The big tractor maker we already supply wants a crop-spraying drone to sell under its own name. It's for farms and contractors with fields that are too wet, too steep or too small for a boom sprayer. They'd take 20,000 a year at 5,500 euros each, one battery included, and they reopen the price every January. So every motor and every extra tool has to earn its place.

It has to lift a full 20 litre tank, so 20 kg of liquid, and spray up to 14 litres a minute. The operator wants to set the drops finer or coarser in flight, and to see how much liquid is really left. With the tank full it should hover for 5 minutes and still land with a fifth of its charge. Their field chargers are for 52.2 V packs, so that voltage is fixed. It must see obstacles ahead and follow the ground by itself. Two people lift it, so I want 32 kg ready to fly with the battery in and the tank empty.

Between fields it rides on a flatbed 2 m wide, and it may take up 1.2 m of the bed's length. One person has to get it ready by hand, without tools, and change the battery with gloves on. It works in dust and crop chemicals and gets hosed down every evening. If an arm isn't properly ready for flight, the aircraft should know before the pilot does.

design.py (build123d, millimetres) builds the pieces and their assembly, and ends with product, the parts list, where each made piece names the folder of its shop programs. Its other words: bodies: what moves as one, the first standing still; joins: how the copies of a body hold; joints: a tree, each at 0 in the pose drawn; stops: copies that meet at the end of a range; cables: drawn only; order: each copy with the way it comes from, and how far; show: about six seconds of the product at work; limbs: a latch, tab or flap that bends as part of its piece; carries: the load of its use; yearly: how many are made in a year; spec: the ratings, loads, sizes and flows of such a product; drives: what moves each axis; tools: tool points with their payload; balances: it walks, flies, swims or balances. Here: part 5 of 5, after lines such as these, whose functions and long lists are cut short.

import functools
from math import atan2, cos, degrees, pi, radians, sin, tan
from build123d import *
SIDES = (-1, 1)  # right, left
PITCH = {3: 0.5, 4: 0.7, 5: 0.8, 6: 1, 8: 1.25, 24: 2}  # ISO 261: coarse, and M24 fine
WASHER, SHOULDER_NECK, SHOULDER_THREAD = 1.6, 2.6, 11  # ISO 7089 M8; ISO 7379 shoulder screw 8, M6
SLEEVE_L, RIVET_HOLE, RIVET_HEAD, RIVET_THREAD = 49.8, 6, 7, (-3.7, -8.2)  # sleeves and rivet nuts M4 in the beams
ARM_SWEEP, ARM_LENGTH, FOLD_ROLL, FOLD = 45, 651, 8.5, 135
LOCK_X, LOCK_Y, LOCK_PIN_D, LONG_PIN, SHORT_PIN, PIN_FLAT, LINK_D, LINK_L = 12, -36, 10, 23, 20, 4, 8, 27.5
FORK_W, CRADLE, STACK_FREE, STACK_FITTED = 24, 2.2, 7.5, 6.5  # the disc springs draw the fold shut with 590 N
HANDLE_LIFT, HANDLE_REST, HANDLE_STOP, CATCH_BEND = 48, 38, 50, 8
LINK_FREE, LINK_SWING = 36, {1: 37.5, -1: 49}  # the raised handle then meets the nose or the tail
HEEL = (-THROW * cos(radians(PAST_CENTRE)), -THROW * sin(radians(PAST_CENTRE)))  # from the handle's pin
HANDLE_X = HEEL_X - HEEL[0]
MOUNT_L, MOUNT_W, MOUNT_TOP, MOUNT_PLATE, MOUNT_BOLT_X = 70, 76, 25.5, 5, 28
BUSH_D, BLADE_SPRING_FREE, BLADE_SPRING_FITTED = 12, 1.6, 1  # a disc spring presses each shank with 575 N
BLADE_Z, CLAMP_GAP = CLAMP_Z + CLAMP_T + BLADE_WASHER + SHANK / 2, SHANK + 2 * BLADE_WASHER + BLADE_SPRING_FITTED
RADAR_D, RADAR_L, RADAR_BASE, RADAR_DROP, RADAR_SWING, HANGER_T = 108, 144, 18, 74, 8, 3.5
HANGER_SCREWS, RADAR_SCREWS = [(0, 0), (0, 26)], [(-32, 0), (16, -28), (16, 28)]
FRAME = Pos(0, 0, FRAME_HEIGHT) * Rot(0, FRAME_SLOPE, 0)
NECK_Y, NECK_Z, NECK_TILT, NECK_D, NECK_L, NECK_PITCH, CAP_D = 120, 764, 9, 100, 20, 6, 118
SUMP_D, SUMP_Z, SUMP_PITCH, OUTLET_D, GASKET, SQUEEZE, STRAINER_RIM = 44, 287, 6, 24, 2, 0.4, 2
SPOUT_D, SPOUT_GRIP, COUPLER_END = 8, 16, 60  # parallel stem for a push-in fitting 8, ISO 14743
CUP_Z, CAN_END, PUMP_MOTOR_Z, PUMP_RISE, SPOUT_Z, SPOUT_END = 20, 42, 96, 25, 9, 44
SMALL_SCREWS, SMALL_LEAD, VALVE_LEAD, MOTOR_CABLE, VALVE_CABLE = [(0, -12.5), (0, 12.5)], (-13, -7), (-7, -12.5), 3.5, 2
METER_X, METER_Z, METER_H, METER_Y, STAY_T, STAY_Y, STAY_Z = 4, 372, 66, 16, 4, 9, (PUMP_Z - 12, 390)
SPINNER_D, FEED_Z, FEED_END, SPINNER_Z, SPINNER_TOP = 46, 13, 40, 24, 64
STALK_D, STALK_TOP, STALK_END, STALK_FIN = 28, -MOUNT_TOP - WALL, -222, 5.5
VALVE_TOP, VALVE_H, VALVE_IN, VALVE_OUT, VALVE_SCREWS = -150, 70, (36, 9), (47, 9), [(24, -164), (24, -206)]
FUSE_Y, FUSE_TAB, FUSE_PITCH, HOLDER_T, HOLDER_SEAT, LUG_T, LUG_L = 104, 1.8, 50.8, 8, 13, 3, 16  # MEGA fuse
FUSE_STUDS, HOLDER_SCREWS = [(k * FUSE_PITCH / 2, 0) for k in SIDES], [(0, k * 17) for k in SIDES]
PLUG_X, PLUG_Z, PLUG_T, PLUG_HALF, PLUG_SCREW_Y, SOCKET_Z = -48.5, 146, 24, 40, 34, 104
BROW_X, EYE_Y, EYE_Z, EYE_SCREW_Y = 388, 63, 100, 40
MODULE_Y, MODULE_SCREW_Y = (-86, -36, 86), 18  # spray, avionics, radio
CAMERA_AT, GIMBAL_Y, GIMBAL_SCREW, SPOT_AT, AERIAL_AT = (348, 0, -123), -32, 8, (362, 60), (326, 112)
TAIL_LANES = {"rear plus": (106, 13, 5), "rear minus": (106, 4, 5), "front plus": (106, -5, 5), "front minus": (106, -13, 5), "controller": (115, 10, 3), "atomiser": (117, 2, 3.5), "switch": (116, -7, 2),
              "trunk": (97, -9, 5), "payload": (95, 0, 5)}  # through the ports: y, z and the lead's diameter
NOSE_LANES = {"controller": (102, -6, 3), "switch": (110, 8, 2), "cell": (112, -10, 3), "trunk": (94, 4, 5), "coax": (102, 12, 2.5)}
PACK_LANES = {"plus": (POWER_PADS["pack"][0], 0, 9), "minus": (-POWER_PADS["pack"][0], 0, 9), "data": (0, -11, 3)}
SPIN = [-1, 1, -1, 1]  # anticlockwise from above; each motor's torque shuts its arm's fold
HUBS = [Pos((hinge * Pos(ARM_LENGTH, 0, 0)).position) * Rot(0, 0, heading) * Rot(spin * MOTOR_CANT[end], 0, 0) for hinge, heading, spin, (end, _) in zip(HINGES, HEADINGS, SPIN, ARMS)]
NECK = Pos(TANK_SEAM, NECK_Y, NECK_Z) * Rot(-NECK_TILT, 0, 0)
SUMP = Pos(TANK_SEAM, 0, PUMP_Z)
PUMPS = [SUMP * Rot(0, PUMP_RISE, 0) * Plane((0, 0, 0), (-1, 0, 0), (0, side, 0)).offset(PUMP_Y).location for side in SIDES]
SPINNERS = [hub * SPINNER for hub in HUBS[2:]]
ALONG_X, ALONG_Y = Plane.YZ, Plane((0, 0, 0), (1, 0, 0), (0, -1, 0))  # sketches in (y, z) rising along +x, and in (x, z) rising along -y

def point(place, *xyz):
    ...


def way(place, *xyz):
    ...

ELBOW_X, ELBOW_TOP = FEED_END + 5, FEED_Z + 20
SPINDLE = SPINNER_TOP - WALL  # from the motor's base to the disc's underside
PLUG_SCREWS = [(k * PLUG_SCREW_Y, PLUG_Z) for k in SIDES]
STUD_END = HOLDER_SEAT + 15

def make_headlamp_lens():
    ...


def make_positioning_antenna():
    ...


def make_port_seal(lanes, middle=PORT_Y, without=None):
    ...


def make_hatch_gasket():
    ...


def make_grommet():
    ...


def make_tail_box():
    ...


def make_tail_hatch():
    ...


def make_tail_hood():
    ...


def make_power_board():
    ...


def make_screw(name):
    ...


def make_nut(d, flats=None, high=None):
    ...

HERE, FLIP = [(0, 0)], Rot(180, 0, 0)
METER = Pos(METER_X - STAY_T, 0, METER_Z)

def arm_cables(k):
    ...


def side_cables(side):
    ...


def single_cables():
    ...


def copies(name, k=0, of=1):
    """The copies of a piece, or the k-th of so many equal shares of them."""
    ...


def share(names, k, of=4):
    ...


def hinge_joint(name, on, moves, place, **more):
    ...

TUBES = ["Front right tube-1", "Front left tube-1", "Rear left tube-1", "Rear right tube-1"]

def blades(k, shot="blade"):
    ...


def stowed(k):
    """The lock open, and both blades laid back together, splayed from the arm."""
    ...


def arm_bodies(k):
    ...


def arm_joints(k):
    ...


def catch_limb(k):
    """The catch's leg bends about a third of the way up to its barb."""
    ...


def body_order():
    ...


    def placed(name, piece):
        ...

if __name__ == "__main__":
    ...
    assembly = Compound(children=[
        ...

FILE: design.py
        *placed("Headlamp lens", make_headlamp_lens()),  # Headlamp lens
        *placed("Headlamp nut", make_nut(6)),  # Headlamp nut
        *placed("Cover screw", make_screw("TAPPING 3.5x13")),  # Cover screw
        *placed("Tail box", make_tail_box()),  # Tail box
        *placed("Grommet", make_grommet()),  # Grommet
        *placed("Hatch gasket", make_hatch_gasket()),  # Hatch gasket
        *placed("Nose port seal", make_port_seal(NOSE_LANES)),  # Nose port seal
        *placed("Left port seal", make_port_seal(TAIL_LANES)),  # Left port seal
        *placed("Right port seal", make_port_seal(TAIL_LANES, without="payload")),  # Right port seal
        *placed("Pack port seal", make_port_seal(PACK_LANES, 0)),  # Pack port seal
        *placed("Tail hatch", make_tail_hatch()),  # Tail hatch
        *placed("Tail hood", make_tail_hood()),  # Tail hood
        *placed("Power board", make_power_board()),  # Power board
        *placed("Power board screw", make_screw("TAPPING 3.5x9.5")),  # Power board screw
        *placed("Positioning antenna", make_positioning_antenna()),  # Positioning antenna
        *placed("Positioning antenna nut", make_nut(6)),  # Positioning antenna nut
    ])


def made(folder, material, finish, **more):
    return {"folder": folder, "material": material, "finish": finish, **more}


def bought(name, material, finish, grams, **more):
    return {"bought": name, "material": material, "finish": finish, "grams": grams, **more}


def threads(d, spots, z0, z1, on=Plane.XY, male=False, pitch=None):
    return [{"male": male, "d": d, "pitch": pitch or PITCH[d], "from": list(point(on.location, x, y, z0)), "to": list(point(on.location, x, y, z1))} for x, y in spots]


def shoulder_screw(length, grams):
    return bought(f"shoulder screw 8 x {length}, M6, ISO 7379, 12.9, zinc flake", "alloy steel 12.9", "zinc steel", grams, threads=threads(6, HERE, -length - SHOULDER_NECK, -length - SHOULDER_THREAD, male=True))


FLANGE_NUT = bought("all-metal flange lock nut M6, DIN 6927", "zinc steel", "zinc steel", 3.6, threads=threads(6, HERE, 0, 7.3))
THIN_SEAL = bought("sealing grommet for a 5 mm hole, 5 x 3, 2.5 mm panel", "silicone", "black rubber", 0.1)
CAST, NYLON, SHELL, WETTED = ("aluminium A380", "black powder paint"), ("PA6-GF30", "black plastic"), ("PC-ABS", "#b4bbc0 plastic"), ("PP-GF30", "black plastic")
GUARD, GREEN, STUD = ("PA6-GF30", "#2c3136 plastic"), ("FR4", "green"), threads(6, HERE, 0, -11, male=True)
LIFT_MOTOR = "frameless outrunner motor set 100 x 28, 59 KV, 52 V 4600 W"
PUMP_MOTOR = "brushless outrunner motor 2820 with built-in driver, 52 V 150 W, shaft 6 with flat"
SPINNER_MOTOR = "brushless outrunner motor 2820 with built-in driver and valve output, 52 V 250 W, shaft 8 with flat and M6 end"
CARBON_TUBE, COUPLING = "carbon fibre tube 38 x 34, cut and drilled to order", "coaxial magnetic coupling 0.3 N m, encapsulated"
FRONT_RADAR, LOW_RADAR = "phased-array radar, upright, 24 V 18 W", "phased-array radar, lying, 24 V 18 W"
CAMERA, HEADLAMP = "FPV camera with tilt gimbal motor and angle sensor, 15 V 4 W", "twin LED lamp 24 V 6 W"
MODULE_THREADS = threads(3, [(0, k * MODULE_SCREW_Y) for k in SIDES], 0, 8)


def spraying(turns, flow):
    return {**{f"rotor {k + 1}": 360 * turns * SPIN[k] for k in range(4)}, **{f"{name} {n}": 360 * flow for name in ("pump", "atomiser") for n in (1, 2)}}


def packed(turns):
    """Catches pushed aside and blades laid back, after so many turns of the rotors."""
    blades_back = {joint: angle + 360 * turns * SPIN[k] * joint.startswith("rotor") for k in range(4) for joint, angle in stowed(k).items() if joint.startswith(("rotor", "blade"))}
    return {**blades_back, **{f"catch {n}": CATCH_BEND for n in (1, 2, 3, 4)}}


def lifted(handle):
    """The handles raised so far; the links follow, as the heels stay in their cradles."""
    def heel_seen_from_link(turn):
        heel = Vector(HEEL).rotate(Axis.Z, -turn)
        return degrees(atan2(heel.Y, HANDLE_X - LOCK_X + heel.X))
    return {f"{joint} {n}": round(angle, 2) for n in (1, 2, 3, 4) for joint, angle in (("handle", handle), ("link", heel_seen_from_link(handle) - heel_seen_from_link(0)))}


def passage(bar, start, end, bore=5):
    return {"of": "water", "bar": bar, "in": list(start), "out": list(end), "bore": bore}


product = {
    "name": "Crop-spraying quadcopter",
    "yearly": 20000,
    "balances": True,
    # Screws into metal have threadlocker, boards a coating and the battery a potted lid against spray; none is drawn
    "pieces": {
        "Crossbeam": made("crossbeam", *CAST),
        "Right beam": made("right_beam", "aluminium 6061-T6", "#2c3136 anodised"),
        "Left beam": made("left_beam", "aluminium 6061-T6", "#2c3136 anodised"),
        "Rivet nut": bought("blind rivet nut M4, reduced head, sheet 0.5-3, steel", "zinc steel", "zinc steel", 1.1, set=True, threads=threads(4, HERE, *RIVET_THREAD)),
        "Beam sleeve": bought("aluminium spacer 5.3 x 8, cut to 49.8", "aluminium", "aluminium", 3.8),
        "Cable clip": bought("nylon P-clip 5 mm, 10 wide, M4, black", "PA6", "black plastic", 0.6, flexible=True),
        "Hose clip": bought("nylon P-clip 10 mm, 10 wide, M4, black", "PA6", "black plastic", 1.1, flexible=True),
        "Cable clip screw": {"bought": "ISO7380 M4x10", "finish": "stainless steel"},
        "Beam bolt": {"bought": "ISO4762 M5x80", "finish": "stainless steel"},
        "Beam nut": {"bought": "ISO7040 M5", "finish": "stainless steel"},
        "Hinge seat": made("hinge_seat", *CAST),
        "Seat screw": {"bought": "ISO4762 M5x12", "finish": "stainless steel"},
        "Fold grommet": bought("open rubber grommet for a 31 mm hole, 12 mm panel", "rubber EPDM", "black rubber", 2),
        "Fold switch": bought("flat inductive proximity switch 16 x 8 x 4.7, 1.5 mm on all metals, 10 to 30 V, IP67", "PA6", "black plastic", 4),
        "Switch grommet": bought("sleeve grommet 4 x 2 x 8", "rubber EPDM", "black rubber", 0.2),
        "Arm root": made("arm_root", *CAST),
        "Pivot bolt": shoulder_screw(60, 31),
        "Pivot nut": FLANGE_NUT,
        "Pivot washer": {"bought": "ISO7089 M8", "finish": "stainless steel"},
        "Pivot spacer": {"bought": "NYLON M8"},
        "Long pin": made("long_pin", "stainless steel 303", "stainless steel"),
        "Link screw": {"bought": "ISO4762 M5x50", "finish": "stainless steel"},  # it sets the springs' load
        "Link sleeve": bought(f"aluminium spacer 5.3 x {LINK_D}, cut to {LINK_L}", "aluminium", "black anodised", 2.1),
        "Lock springs": bought(f"disc spring stack DIN 2093 A, 10 x 5.2 x 0.5, six nested pairs, {STACK_FREE} free", "stainless spring steel 301", "stainless steel", 2.7),
        "Short pin": made("short_pin", "stainless steel 303", "stainless steel"),
        "Lock handle": made("lock_handle", *CAST),
        "Lock catch": made("lock_catch", "acetal (POM)", "black plastic"),
        "Catch screw": {"bought": "ISO7380 M3x10", "finish": "stainless steel"},
        "Front clip": made("front_clip", *NYLON),
        "Rear clip": made("rear_clip", *NYLON),
        "Clip liner": made("clip_liner", "rubber EPDM", "black rubber"),
        "Clip screw": {"bought": "ISO4762 M4x12", "finish": "stainless steel"},
        "Load cell": bought("beam load cell 30 kg", "aluminium", "black anodised", 45),
        "Load cell screw": {"bought": "ISO7380 M4x25", "finish": "stainless steel"},
        "Front cell spacer": bought("aluminium spacer 4.3 x 10 x 25", "aluminium", "aluminium", 4.3),
        "Front cell screw": {"bought": "ISO4762 M4x45", "finish": "stainless steel"},
        "Landing loop": made("landing_loop", "aluminium 6061-T6", "black anodised"),
        "Front right socket": made("front_right_socket", *CAST),
        "Front left socket": made("front_left_socket", *CAST),
        "Rear left socket": made("rear_left_socket", *CAST),
        "Rear right socket": made("rear_right_socket", *CAST),
        "Socket screw": {"bought": "ISO4762 M5x12", "finish": "stainless steel"},
        "Leg screw": {"bought": "ISO7380 M4x30", "finish": "stainless steel"},
        "Leg nut": {"bought": "ISO10511 M4", "finish": "stainless steel"},
        "Tee": made("tee", *NYLON),
        "Tee screw": {"bought": "ISO7380 M4x30", "finish": "stainless steel"},
        "Tee nut": {"bought": "ISO10511 M4", "finish": "stainless steel"},
        "Crossbar": made("crossbar", "aluminium 6061-T6", "black anodised"),
        "Bar screw": {"bought": "ISO7380 M4x25", "finish": "stainless steel"},
        "Bar nut": {"bought": "ISO10511 M4", "finish": "stainless steel"},
        "Radar hanger": made("radar_hanger", *NYLON),
        "Hanger bolt": {"bought": "ISO7380 M4x25", "finish": "stainless steel"},
        "Hanger nut": {"bought": "ISO10511 M4", "finish": "stainless steel"},
        "Hanger screw": {"bought": "ISO7380 M4x10", "finish": "stainless steel"},
        "Rear radar base": bought(LOW_RADAR, "aluminium", "black paint", 200, threads=threads(4, HANGER_SCREWS, 0, 9)),
        "Rear radome": bought(LOW_RADAR, "PC", "#7d878d plastic", 330, threads=threads(4, HANGER_SCREWS, RADAR_L, RADAR_L - 9)),
        "Foot": made("foot", *NYLON),
        "Foot strap": made("foot_strap", *NYLON),
        "Foot screw": {"bought": "TAPPING 3.5x16", "finish": "stainless steel"},
        "Front right tube": bought(CARBON_TUBE, "carbon fibre", "black", 230),
        "Front left tube": bought(CARBON_TUBE, "carbon fibre", "black", 230),
        "Rear left tube": bought(CARBON_TUBE, "carbon fibre", "black", 230),
        "Rear right tube": bought(CARBON_TUBE, "carbon fibre", "black", 230),
        "Root bolt": {"bought": "ISO7380 M5x50", "finish": "stainless steel"},
        "Root nut": {"bought": "ISO7040 M5", "finish": "stainless steel"},
        "Motor mount": made("motor_mount", *CAST),
        "Mount bolt": {"bought": "ISO7380 M5x50", "finish": "stainless steel"},
        "Mount nut": {"bought": "ISO7040 M5", "finish": "stainless steel"},
        "Lower guard": made("lower_guard", *GUARD),
        "Upper guard": made("upper_guard", *GUARD),
        "Guard screw": {"bought": "TAPPING 3.5x13", "finish": "stainless steel"},
        "Well screw": {"bought": "ISO7380 M4x8", "finish": "stainless steel"},
        "Controller case": made("controller_case", *CAST),
        "Lamp window": made("lamp_window", "PC", "clear"),
        "Gap pad": bought("soft thermal gap pad 38 x 41 x 1.5, Shore 00 30", "silicone", "grey", 6),
        "Controller board": made("controller_board", *GREEN),
        "Phase socket": bought("bullet socket 5 mm with solder tail, 100 A", "brass", "gold", 1.6),
        "Controller board screw": {"bought": "ISO7380 M3x8", "finish": "stainless steel"},
        "Controller gasket": made("controller_gasket", "silicone", "black rubber"),
        "Controller lid": made("controller_lid", *GUARD),
        "Feed seal": bought("sealing grommet for a 7 mm hole, 7 x 5, 2.5 mm panel", "silicone", "black rubber", 0.2),
        "Lead seal": THIN_SEAL,
        "Controller strap": made("controller_strap", *NYLON),
        "Strap screw": {"bought": "ISO4762 M4x35", "finish": "stainless steel"},
        "Stator base": made("stator_base", *CAST),
        "Motor screw": {"bought": "ISO4762 M5x12", "finish": "stainless steel"},
        "Stator stack": bought(LIFT_MOTOR, "electrical steel", "dark grey", 600),
        "Stator winding": bought(LIFT_MOTOR, "copper", "copper", 270),
        "Magnet ring": bought(LIFT_MOTOR, "steel and magnets", "black", 330),
        "Bearing outer ring": {"bought": "BEARING 6002"},  # sealed on both sides
        "Bearing inner ring": {"bought": "BEARING 6002"},
        "End cap": bought("sealing end cap 32 x 5", "rubber NBR", "black rubber", 5),
        "Bell": made("bell", *CAST),
        "Motor shaft": made("motor_shaft", "alloy steel 42CrMo4", "zinc steel"),
        "Circlip": bought("shaft circlip DIN 471 15 x 1, groove 14.3 x 1.1", "stainless spring steel 301", "stainless steel", 1, flexible=True),
        "Cooling cover": made("cooling_cover", *NYLON),
        "Cooling cover screw": {"bought": "ISO7380 M3x10", "finish": "stainless steel"},
        "Clamp plate": made("clamp_plate", "aluminium 6061-T6", "anodised aluminium"),
        "Clamp spacer": bought(f"aluminium spacer 5.3 x 10 x {CLAMP_GAP}", "aluminium", "aluminium", 3.1),
        "Clamp screw": {"bought": "ISO7380 M5x40", "finish": "stainless steel"},
        "CCW blade": made("ccw_blade", "PA6-GF30", "#3a3d3f plastic"),
        "CW blade": made("cw_blade", "PA6-GF30", "#3a3d3f plastic"),
        "CCW spar": made("ccw_spar", *NYLON),
        "CW spar": made("cw_spar", *NYLON),
        "Blade washer": bought("steel-backed PTFE thrust washer 12.2 x 34 x 2", "steel and PTFE", "grey", 11),
        "Blade spring": bought(f"disc spring DIN 2093 C, 25 x 12.2 x 0.7, {BLADE_SPRING_FREE} free, 600 N", "stainless spring steel 301", "stainless steel", 2.1),
        "Blade bush": bought(f"hardened and ground steel bush 8 x {BUSH_D} x {CLAMP_GAP}", "stainless steel", "stainless steel", 9.7),
        "Blade bolt": shoulder_screw(30, 19),
        "Blade bolt washer": {"bought": "ISO7089 M8", "finish": "stainless steel"},
        "Blade nut": FLANGE_NUT,
        "Stalk": made("stalk", *NYLON),
        "Stalk screw": {"bought": "ISO7380 M4x10", "finish": "stainless steel"},
        "Valve": bought("solenoid valve 2/2 for spray liquid, 52 V 5 W, push-in 10", "PP", "black plastic", 110, threads=threads(4, VALVE_SCREWS, -STALK_FIN / 2, -10, ALONG_Y)),
        "Valve screw": {"bought": "ISO7380 M4x12", "finish": "stainless steel"},
        "Atomiser housing": made("atomiser_housing", *CAST),
        "Lug screw": {"bought": "ISO7380 M4x16", "finish": "stainless steel"},
        "Lug nut": {"bought": "ISO10511 M4", "finish": "stainless steel"},
        "Atomiser stator": bought(SPINNER_MOTOR, "aluminium", "black anodised", 85, threads=threads(3, SMALL_SCREWS, 0, 7)),
        "Atomiser rotor": bought(SPINNER_MOTOR, "stainless steel", "stainless steel", 60, threads=threads(6, HERE, SPINDLE - 2, SPINDLE + 9, male=True)),
        "Atomiser motor screw": {"bought": "ISO7380 M3x8", "finish": "stainless steel"},
        "Motor lead seal": bought("sealing grommet for a 5.5 mm hole, 5.5 x 3.5, 2.5 mm panel", "silicone", "black rubber", 0.1),
        "Valve lead seal": bought("sealing grommet for a 4 mm hole, 4 x 2, 2.5 mm panel", "silicone", "black rubber", 0.1),
        "Feed cover": made("feed_cover", *WETTED),
        "Feed screw": {"bought": "ISO7380 M3x10", "finish": "stainless steel"},
        "Shaft seal": bought("shaft seal 8 x 16 x 5", "rubber FKM", "black rubber", 2),
        "Elbow": bought("push-in reducing elbow, 8 to 10", "acetal (POM)", "black plastic", 8),
        "Lower disc": made("lower_disc", "acetal (POM)", "black plastic"),
        "Upper disc": made("upper_disc", "acetal (POM)", "black plastic"),
        "Disc nut": {"bought": "ISO7040 M6", "finish": "stainless steel"},
        "Tank": made("tank", "HDPE", "#e4e6ea plastic"),
        "Cap gasket": made("cap_gasket", "rubber FKM", "black rubber"),
        "Strainer": made("strainer", "PP", "black plastic"),
        "Filler cap": made("filler_cap", "PP", "black plastic"),
        "Vent valve": bought("umbrella check valve 20, opens at 5 mbar", "rubber FKM", "black rubber", 0.7),
        "Sump nut": made("sump_nut", *WETTED),
        "Sump ring": bought("shaft circlip DIN 471 35 x 1.5, groove 33 x 1.6", "stainless spring steel 301", "stainless steel", 4, flexible=True),
        "Manifold": made("manifold", *WETTED),
        "Sump gasket": made("sump_gasket", "rubber FKM", "black rubber"),
        "Outlet filter": bought("hat strainer 30, 50 mesh", "PP and stainless steel", "black plastic", 2),
        "Inlet seal": {"bought": "ORING 24x2", "material": "rubber FKM"},
        "Pump casing": made("pump_casing", *WETTED),
        "Pump O-ring": {"bought": "ORING 42x2", "material": "rubber FKM"},
        "Pump cup": made("pump_cup", *WETTED),
        "Pump pin": bought("ceramic pin 4 x 38", "alumina ceramic", "white", 1.9),
        "Thrust washer": bought("ceramic thrust washer 4.1 x 8 x 1", "alumina ceramic", "white", 0.15),
        "Hose connector": bought("push-in reducing union, 8 to 10", "acetal (POM)", "black plastic", 6),
        "Impeller": made("impeller", *WETTED),
        "Impeller bush": bought("carbon bush 4 x 6 x 25", "carbon graphite", "black", 0.7),
        "Inner magnet": bought(COUPLING, "neodymium magnet", "grey", 16),
        "Outer magnet": bought(COUPLING, "neodymium magnet in stainless steel", "stainless steel", 55),
        "Pump stator": bought(PUMP_MOTOR, "aluminium", "black anodised", 85, threads=threads(3, SMALL_SCREWS, 0, 7)),
        "Pump rotor": bought(PUMP_MOTOR, "stainless steel", "stainless steel", 50),
        "Pump housing": made("pump_housing", *CAST),
        "Pump motor screw": {"bought": "ISO7380 M3x8", "finish": "stainless steel"},
        "Pump screw": {"bought": "TAPPING 3.5x16", "finish": "stainless steel"},
        "Pump clip": bought("rubber-lined pipe clip 54, band 15 wide, M4", "stainless steel and EPDM", "black", 20),
        "Pump clip screw": {"bought": "ISO7380 M4x16", "finish": "stainless steel"},
        "Pump clip nut": {"bought": "ISO10511 M4", "finish": "stainless steel"},
        "Meter stay": made("meter_stay", "aluminium 6061-T6", "black anodised"),
        "Stay screw": {"bought": "TAPPING 3.5x16", "finish": "stainless steel"},
        "Flow meter": bought("two-channel electromagnetic flow meter with pump sockets, 0.5 to 12 l/min", "PP", "black plastic", 190, threads=threads(4, [(k * STAY_Y, STAY_Z[1] - METER_Z) for k in SIDES], 0, -8, ALONG_X)),
        "Meter screw": {"bought": "ISO7380 M4x10", "finish": "stainless steel"},
        "Battery rail": made("battery_rail", *NYLON),
        "Latch rail": made("latch_rail", *NYLON),
        "Rail screw": {"bought": "ISO7380 M4x12", "finish": "stainless steel"},
        "Socket bracket": made("socket_bracket", "aluminium 5052-H32", "black anodised"),
        "Bracket screw": {"bought": "ISO7380 M4x8", "finish": "stainless steel"},
        "Battery socket": bought("blade power connector, panel side, with screw lugs and data contacts, 60 V 300 A, 450 A for a minute", "PBT and copper", "black plastic", 115, threads=threads(4, [(y, SOCKET_Z) for y, _ in PLUG_SCREWS], PLUG_X - PLUG_T, PLUG_X - PLUG_T + 8, ALONG_X)),
        "Battery socket screw": {"bought": "ISO7380 M4x8", "finish": "stainless steel"},
        "Battery case": made("battery_case", "PC-ABS V0", "#555e64 plastic"),
        "Cell": bought("lithium pouch cell 3.73 V 15.5 Ah, tabs welded in series", "aluminium foil pouch", "aluminium", 410),
        "Main fuse": bought("slow MEGA fuse 70 V 250 A", "PPA and copper", "black plastic", 14),
        "Fuse holder": bought("MEGA fuse holder, two M8 studs, 500 A", "PPA and steel", "black plastic", 48, threads=threads(8, FUSE_STUDS, HOLDER_SEAT, STUD_END, male=True)),
        "Holder screw": {"bought": "TAPPING 3.5x9.5", "finish": "stainless steel"},
        "Braid lug": bought("pressed end M8 of a flat copper braid, 35 mm2", "copper", "tinned copper", 9),
        "Fuse nut": bought("serrated flange nut M8, class 8, zinc plated, DIN 6923", "zinc steel", "zinc steel", 7, threads=threads(8, HERE, 0, 8)),
        "Battery plug": bought("blade power connector, battery side, floating contacts, 60 V 300 A, 450 A for a minute", "PBT and copper", "black plastic", 100, threads=threads(4, PLUG_SCREWS, PLUG_X, PLUG_X - 7, ALONG_X)),
        "Plug screw": {"bought": "ISO7380 M4x8", "finish": "stainless steel"},
        "Battery lid": made("battery_lid", "PC-ABS V0", "#2c3136 plastic"),
        "Battery screw": {"bought": "ISO7380 M3x6", "finish": "stainless steel"},
        "Lid insert": {"bought": "INSERT M3x3"},
        "Battery handle": made("battery_handle", *NYLON),
        "Handle screw": {"bought": "TAPPING 3.5x16", "finish": "stainless steel"},
        "Button": bought("sealed push button M12, signal level", "stainless steel", "black", 8, threads=threads(12, HERE, 0, -12, male=True, pitch=0.75)),
        "Button nut": bought("panel nut M12 x 0.75", "stainless steel", "stainless steel", 2, threads=threads(12, HERE, 0, 3, pitch=0.75)),
        "Battery board": made("battery_board", *GREEN),
        "Heat sink": bought("extruded heat sink 70 x 32 x 11 with insulating thermal tape", "aluminium", "black anodised", 32),
        "Battery board screw": {"bought": "TAPPING 3.5x9.5", "finish": "stainless steel"},
        "Nose tub": made("nose_tub", *SHELL),
        "Lamp lead seal": THIN_SEAL,
        "Web screw": {"bought": "TAPPING 3.5x13", "finish": "stainless steel"},
        "Nose board": made("nose_board", *GREEN),
        "Nose board screw": {"bought": "TAPPING 3.5x9.5", "finish": "stainless steel"},
        "Spray module": bought("sealed spray and weighing controller module, 15 V 2 W", "aluminium", "grey anodised", 80, threads=MODULE_THREADS),
        "Avionics module": bought("sealed flight controller with RTK receiver on two SMA jacks, IMU, compass and barometer, 15 V 5 W", "aluminium", "grey anodised", 90, threads=MODULE_THREADS),
        "Radio module": bought("sealed control and video radio module, 15 V 4 W", "aluminium", "grey anodised", 80, threads=MODULE_THREADS),
        "Module screw": {"bought": "ISO7380 M3x8", "finish": "stainless steel"},
        "Radio antenna": bought("rod antenna 2.4 and 5.8 GHz, M6 stud", "ABS", "black plastic", 12, threads=STUD),
        "Radio antenna nut": {"bought": "ISO7040 M6", "finish": "stainless steel"},
        "Camera mount": made("camera_mount", *NYLON),
        "Chin screw": {"bought": "TAPPING 3.5x13", "finish": "stainless steel"},
        "Gimbal motor": bought(CAMERA, "aluminium", "black anodised", 30, threads=threads(3, [(k * GIMBAL_SCREW, 0) for k in SIDES], -GIMBAL_Y, -GIMBAL_Y - 6, ALONG_Y)),
        "Camera": bought(CAMERA, "PC and glass", "black plastic", 45),
        "Gimbal screw": {"bought": "ISO7380 M3x8", "finish": "stainless steel"},
        "Spotlight": bought("LED spotlight 24 V 3 W, M6 stud", "aluminium", "light grey", 25, threads=STUD),
        "Spotlight nut": {"bought": "ISO7040 M6", "finish": "stainless steel"},
        "Nose hood": made("nose_hood", *SHELL),
        "Hood screw": {"bought": "ISO4762 M5x10", "finish": "stainless steel"},
        "Hood tab screw": {"bought": "ISO7380 M3x6", "finish": "stainless steel"},
        "Tub insert": {"bought": "INSERT M3x3"},
        "Vision unit": bought("binocular vision unit, 15 V 3 W", "aluminium and glass", "black", 90, threads=threads(3, [(k * EYE_SCREW_Y, EYE_Z) for k in SIDES], BROW_X - 2.9, BROW_X - 9.9, ALONG_X)),
        "Vision screw": {"bought": "ISO7380 M3x8", "finish": "stainless steel"},
        "Front radar base": bought(FRONT_RADAR, "aluminium", "black paint", 200, threads=threads(4, RADAR_SCREWS, 0, 9)),
        "Front radome": bought(FRONT_RADAR, "PC", "#7d878d plastic", 330),
        "Radar screw": {"bought": "ISO7380 M4x10", "finish": "stainless steel"},
        "Nose cover": made("nose_cover", *SHELL),
        "Headlamp": bought(HEADLAMP, "aluminium", "black", 25, threads=STUD),
        "Headlamp lens": bought(HEADLAMP, "PC", "white", 1),
        "Headlamp nut": {"bought": "ISO7040 M6", "finish": "stainless steel"},
        "Cover screw": {"bought": "TAPPING 3.5x13", "finish": "stainless steel"},
        "Tail box": made("tail_box", *SHELL),
        "Grommet": bought("rubber grommet for an 11 mm hole, 11 x 5, 3 mm panel", "rubber EPDM", "black rubber", 1),
        "Hatch gasket": bought("self-adhesive sponge rubber strip 2.5 x 1", "EPDM foam", "black rubber", 1),
        "Nose port seal": bought("split sealing insert 36 for 5 leads", "rubber EPDM", "black rubber", 7),
        "Left port seal": bought("split sealing insert 36 for 9 leads", "rubber EPDM", "black rubber", 7),
        "Right port seal": bought("split sealing insert 36 for 8 leads", "rubber EPDM", "black rubber", 7),
        "Pack port seal": bought("split sealing insert 36 for 3 leads", "rubber EPDM", "black rubber", 7),
        "Tail hatch": made("tail_hatch", *SHELL),
        "Tail hood": made("tail_hood", *SHELL),
        "Power board": made("power_board", *GREEN),
        "Power board screw": {"bought": "TAPPING 3.5x9.5", "finish": "stainless steel"},
        "Positioning antenna": bought("active RTK helix antenna, M6 stud, RG316 lead with SMA plug", "ASA", "#b4bbc0 plastic", 30, threads=STUD),
        "Positioning antenna nut": {"bought": "ISO7040 M6", "finish": "stainless steel"},
    },
    "bodies": {"frame": ["Crossbeam-1"], **{name: body for k in range(4) for name, body in arm_bodies(k).items()}, "camera": ["Camera-1"], "cap": ["Filler cap-1", "Vent valve-1", "Cap gasket-2"], "sump nut": ["Sump nut-1"],
               **{f"impeller {j + 1}": share("Pump rotor, Outer magnet, Inner magnet, Impeller, Impeller bush", j, 2) for j in (0, 1)},
               **{f"disc {j + 1}": share("Atomiser rotor, Lower disc, Upper disc, Disc nut", j, 2) for j in (0, 1)}},

    "joins": [*([f"{a}-{n}", f"{b}-{n}", how] for n in (1, 2, 3, 4) for a, b, how in (("Stator stack", "Stator base", "glue"), ("Magnet ring", "Bell", "glue"), ("Motor shaft", "Bell", "press"),
                                                                                     ("End cap", "Stator base", "press"), ("Lamp window", "Controller case", "glue"), ("Gap pad", "Controller case", "glue"))),  # the pad is tacky
              *([tube, f"Arm root-{k + 1}", "glue"] for k, tube in enumerate(TUBES)), *([f"Switch grommet-{n}", f"Arm root-{n}", "press"] for n in (1, 2, 3, 4)),
              *([blade, spar, "overmould"] for k in range(4) for blade, spar in zip(blades(k), blades(k, "spar"))),
              *([socket, f"Controller board-{k + 1}", "solder"] for k in range(4) for socket in share("Phase socket", k)),
              *([ring_, f"{seat}-{k + 1}", "press"] for k in range(4) for name, seat in (("Bearing outer ring", "Stator base"), ("Bearing inner ring", "Motor shaft")) for ring_ in share(name, k)),
              *([f"Clip liner-{k + 1}", clip, "glue"] for k, clip in enumerate(copies("Front clip") + copies("Rear clip"))),
              *([f"{a}-{n}", f"{b}-{n}", how] for n in (1, 2) for a, b, how in (("Hose connector", "Pump casing", "press"), ("Pump pin", "Pump cup", "press"), ("Inner magnet", "Impeller", "press"), ("Outer magnet", "Pump rotor", "press"),
                                                                               ("Impeller bush", "Impeller", "press"), ("Pump clip", "Pump housing", "clamp"),
                                                                               ("Shaft seal", "Feed cover", "press"), ("Elbow", "Feed cover", "press"), ("Upper disc", "Lower disc", "weld"))),  # connector and elbow grip by collets
              *([cell, "Battery case-1", "glue"] for cell in copies("Cell")), ["Heat sink-1", "Battery board-1", "glue"],  # the cells are potted
              ["Battery lid-1", "Latch rail-1", "snap"], ["Cap gasket-1", "Strainer-1", "press"], ["Cap gasket-2", "Filler cap-1", "press"], ["Outlet filter-1", "Manifold-1", "press"],
              *([seal, "Nose tub-1", "press"] for seal in copies("Nose port seal")), *([f"{name} port seal-1", "Tail box-1", "press"] for name in ("Left", "Right", "Pack")), ["Hatch gasket-1", "Tail box-1", "glue"],
              *([insert, host, "press"] for name, host in (("Lid insert", "Battery lid-1"), ("Tub insert", "Nose tub-1")) for insert in copies(name)),  # melted in
              *(["Tank-1", cell, "rests"] for cell in copies("Load cell")), ["Sump ring-1", "Manifold-1", "snap"]],  # the circlip is spread with pliers
    "joints": [*(joint for k in range(4) for joint in arm_joints(k)),
               *(hinge_joint(f"pump {j + 1}", "frame", f"impeller {j + 1}", PUMPS[j]) for j in (0, 1)),
               *(hinge_joint(f"atomiser {j + 1}", f"arm {j + 3}", f"disc {j + 1}", SPINNERS[j]) for j in (0, 1)),
               hinge_joint("cap", "frame", "cap", NECK, type="screw", pitch=NECK_PITCH, range=[0, 720], comes_out=True, holds_by=["Filler cap-1", "Cap gasket-1"]),
               hinge_joint("sump nut", "frame", "sump nut", SUMP * FLIP, type="screw", pitch=SUMP_PITCH, range=[0, 60], holds_by=["Sump nut-1", "Sump ring-1"]),  # further on it takes the manifold along
               hinge_joint("camera tilt", "frame", "camera", FRAME * Pos(CAMERA_AT) * Rot(-90, 0, 0), range=[0, 90])],
    "limbs": [catch_limb(k) for k in range(4)],
    "stops": [stop for n in (1, 2, 3, 4) for stop in ({"joint": f"fold {n}", "at": 0, "between": [f"Arm root-{n}", f"Hinge seat-{n}"]}, {"joint": f"fold {n}", "at": FOLD, "between": [TUBES[n - 1], f"Clip liner-{n}"]},
                                                      {"joint": f"handle {n}", "at": 0, "between": [f"Lock handle-{n}", f"Link screw-{n}"]})],
    "drives": [*({"joint": f"rotor {n}", "by": [f"Stator stack-{n}", f"Magnet ring-{n}"], "rated": 9, "peak": 16, "speed": 18480} for n in (1, 2, 3, 4)),  # unloaded; 128 N at 1770 rpm, 230 N at 2370
               *({"joint": f"pump {n}", "by": [f"Pump stator-{n}", f"Pump rotor-{n}"], "rated": 0.12, "peak": 0.25, "speed": 60000} for n in (1, 2)),
               *({"joint": f"atomiser {n}", "by": [f"Atomiser stator-{n}", f"Atomiser rotor-{n}"], "rated": 0.15, "peak": 0.3, "speed": 84000} for n in (1, 2)),
               {"joint": "camera tilt", "by": ["Gimbal motor-1", "Camera-1"], "rated": 0.02, "peak": 0.04, "speed": 90}],
    "tools": [{"on": "Tank-1", "at": [60, 0, 550], "payload_kg": 20}],
    "carries": [{"on": ["Tank-1"], "newtons": 200}],
    # Rails: 52.2 V from the battery, 120 A in hover and 350 A at the peak, through its 250 A fuse and switching board, the blade plug and the socket to the power board;
    #   three of 15 V and three of 24 V, 1 A each, from the nose board: two for the flight modules, and one each for sensors, lamps and the two radars; 12 V and 3.3 V within each speed controller.
    # Lift motors: the winding's three 8 mm2 tails plug into the speed controller, whose red and black 8 mm2 leads are screwed by ring lugs to the power board; it has a signal lead; no brakes or encoders.
    # Atomisers: built-in drivers, one lead each from the power board through the rear arm; each driver also works its valve.
    # Pumps: built-in drivers, one lead each from the flow meter's junction, which the payload cable feeds from the power board.
    # Nose board: radar, vision unit, camera, lamps, load cells, front fold switches; power board: rear radar, battery's data, rear fold switches, by the trunks. Each antenna has its own coaxial lead.
    # There is no wired stop: the remote controller stops the motors, and the battery's button opens its main switch.
    "cables": [*(cable for k in range(4) for cable in arm_cables(k)), *(cable for side in SIDES for cable in side_cables(side)), *single_cables()],
    "order": body_order(),
    "show": [{"move": {**spraying(2, 0), "camera tilt": 60}, "seconds": 1}, {"move": spraying(8, 12), "seconds": 3, "steady": True},
             {"move": {**spraying(9, 13), "camera tilt": 0}, "seconds": 0.8}, {"move": packed(9), "seconds": 0.7}, *({"move": lifted(HANDLE_LIFT * k / 6), "seconds": 0.08, "steady": True} for k in range(1, 7)),
             {"move": {f"{joint} {n}": angle for n in (1, 2, 3, 4) for joint, angle in (("link", LINK_FREE), ("catch", 0))}, "seconds": 0.3},
             {"move": {f"{joint} {n}": angle for n in (1, 2, 3, 4) for joint, angle in (("link", LINK_SWING[1]), ("handle", HANDLE_REST))}, "seconds": 0.1},
             {"move": {"fold 1": FOLD}, "seconds": 0.8}, {"move": {"fold 4": FOLD, "fold 2": FOLD}, "seconds": 0.8}, {"move": {"fold 3": FOLD}, "seconds": 0.8}],
    "spec": {"grams": 32000, "size": [None, None, 780], "volts": 52.2, "watts": 6300,
             "loads": [*({"on": f"Motor mount-{k + 1}", "newtons": 230, "way": list(way(HUBS[k], 0, 0, 1)), "at": list(point(HUBS[k], 0, 0, MOUNT_TOP))} for k in (0, 2)), {"in": "Pump casing-1", "bar": 2.5}],
             "flows": [*(passage(0.1, point(SUMP, 0, 0, 60), point(pump, COUPLER_END - 2, 0, SPOUT_Z), 4) for pump in PUMPS),
                       *(passage(1.5, point(METER, -15, side * METER_Y, -6), point(METER, -15, side * METER_Y, METER_H + 6)) for side in SIDES),
                       *(passage(1.5, point(hub, *VALVE_IN, VALVE_TOP + 4), point(hub, *VALVE_OUT, VALVE_TOP - VALVE_H - 4)) for hub in HUBS[2:]),
                       *(passage(0, point(spinner, ELBOW_X, 0, ELBOW_TOP - 2), point(spinner, 11, 0, FEED_Z)) for spinner in SPINNERS)]},
}
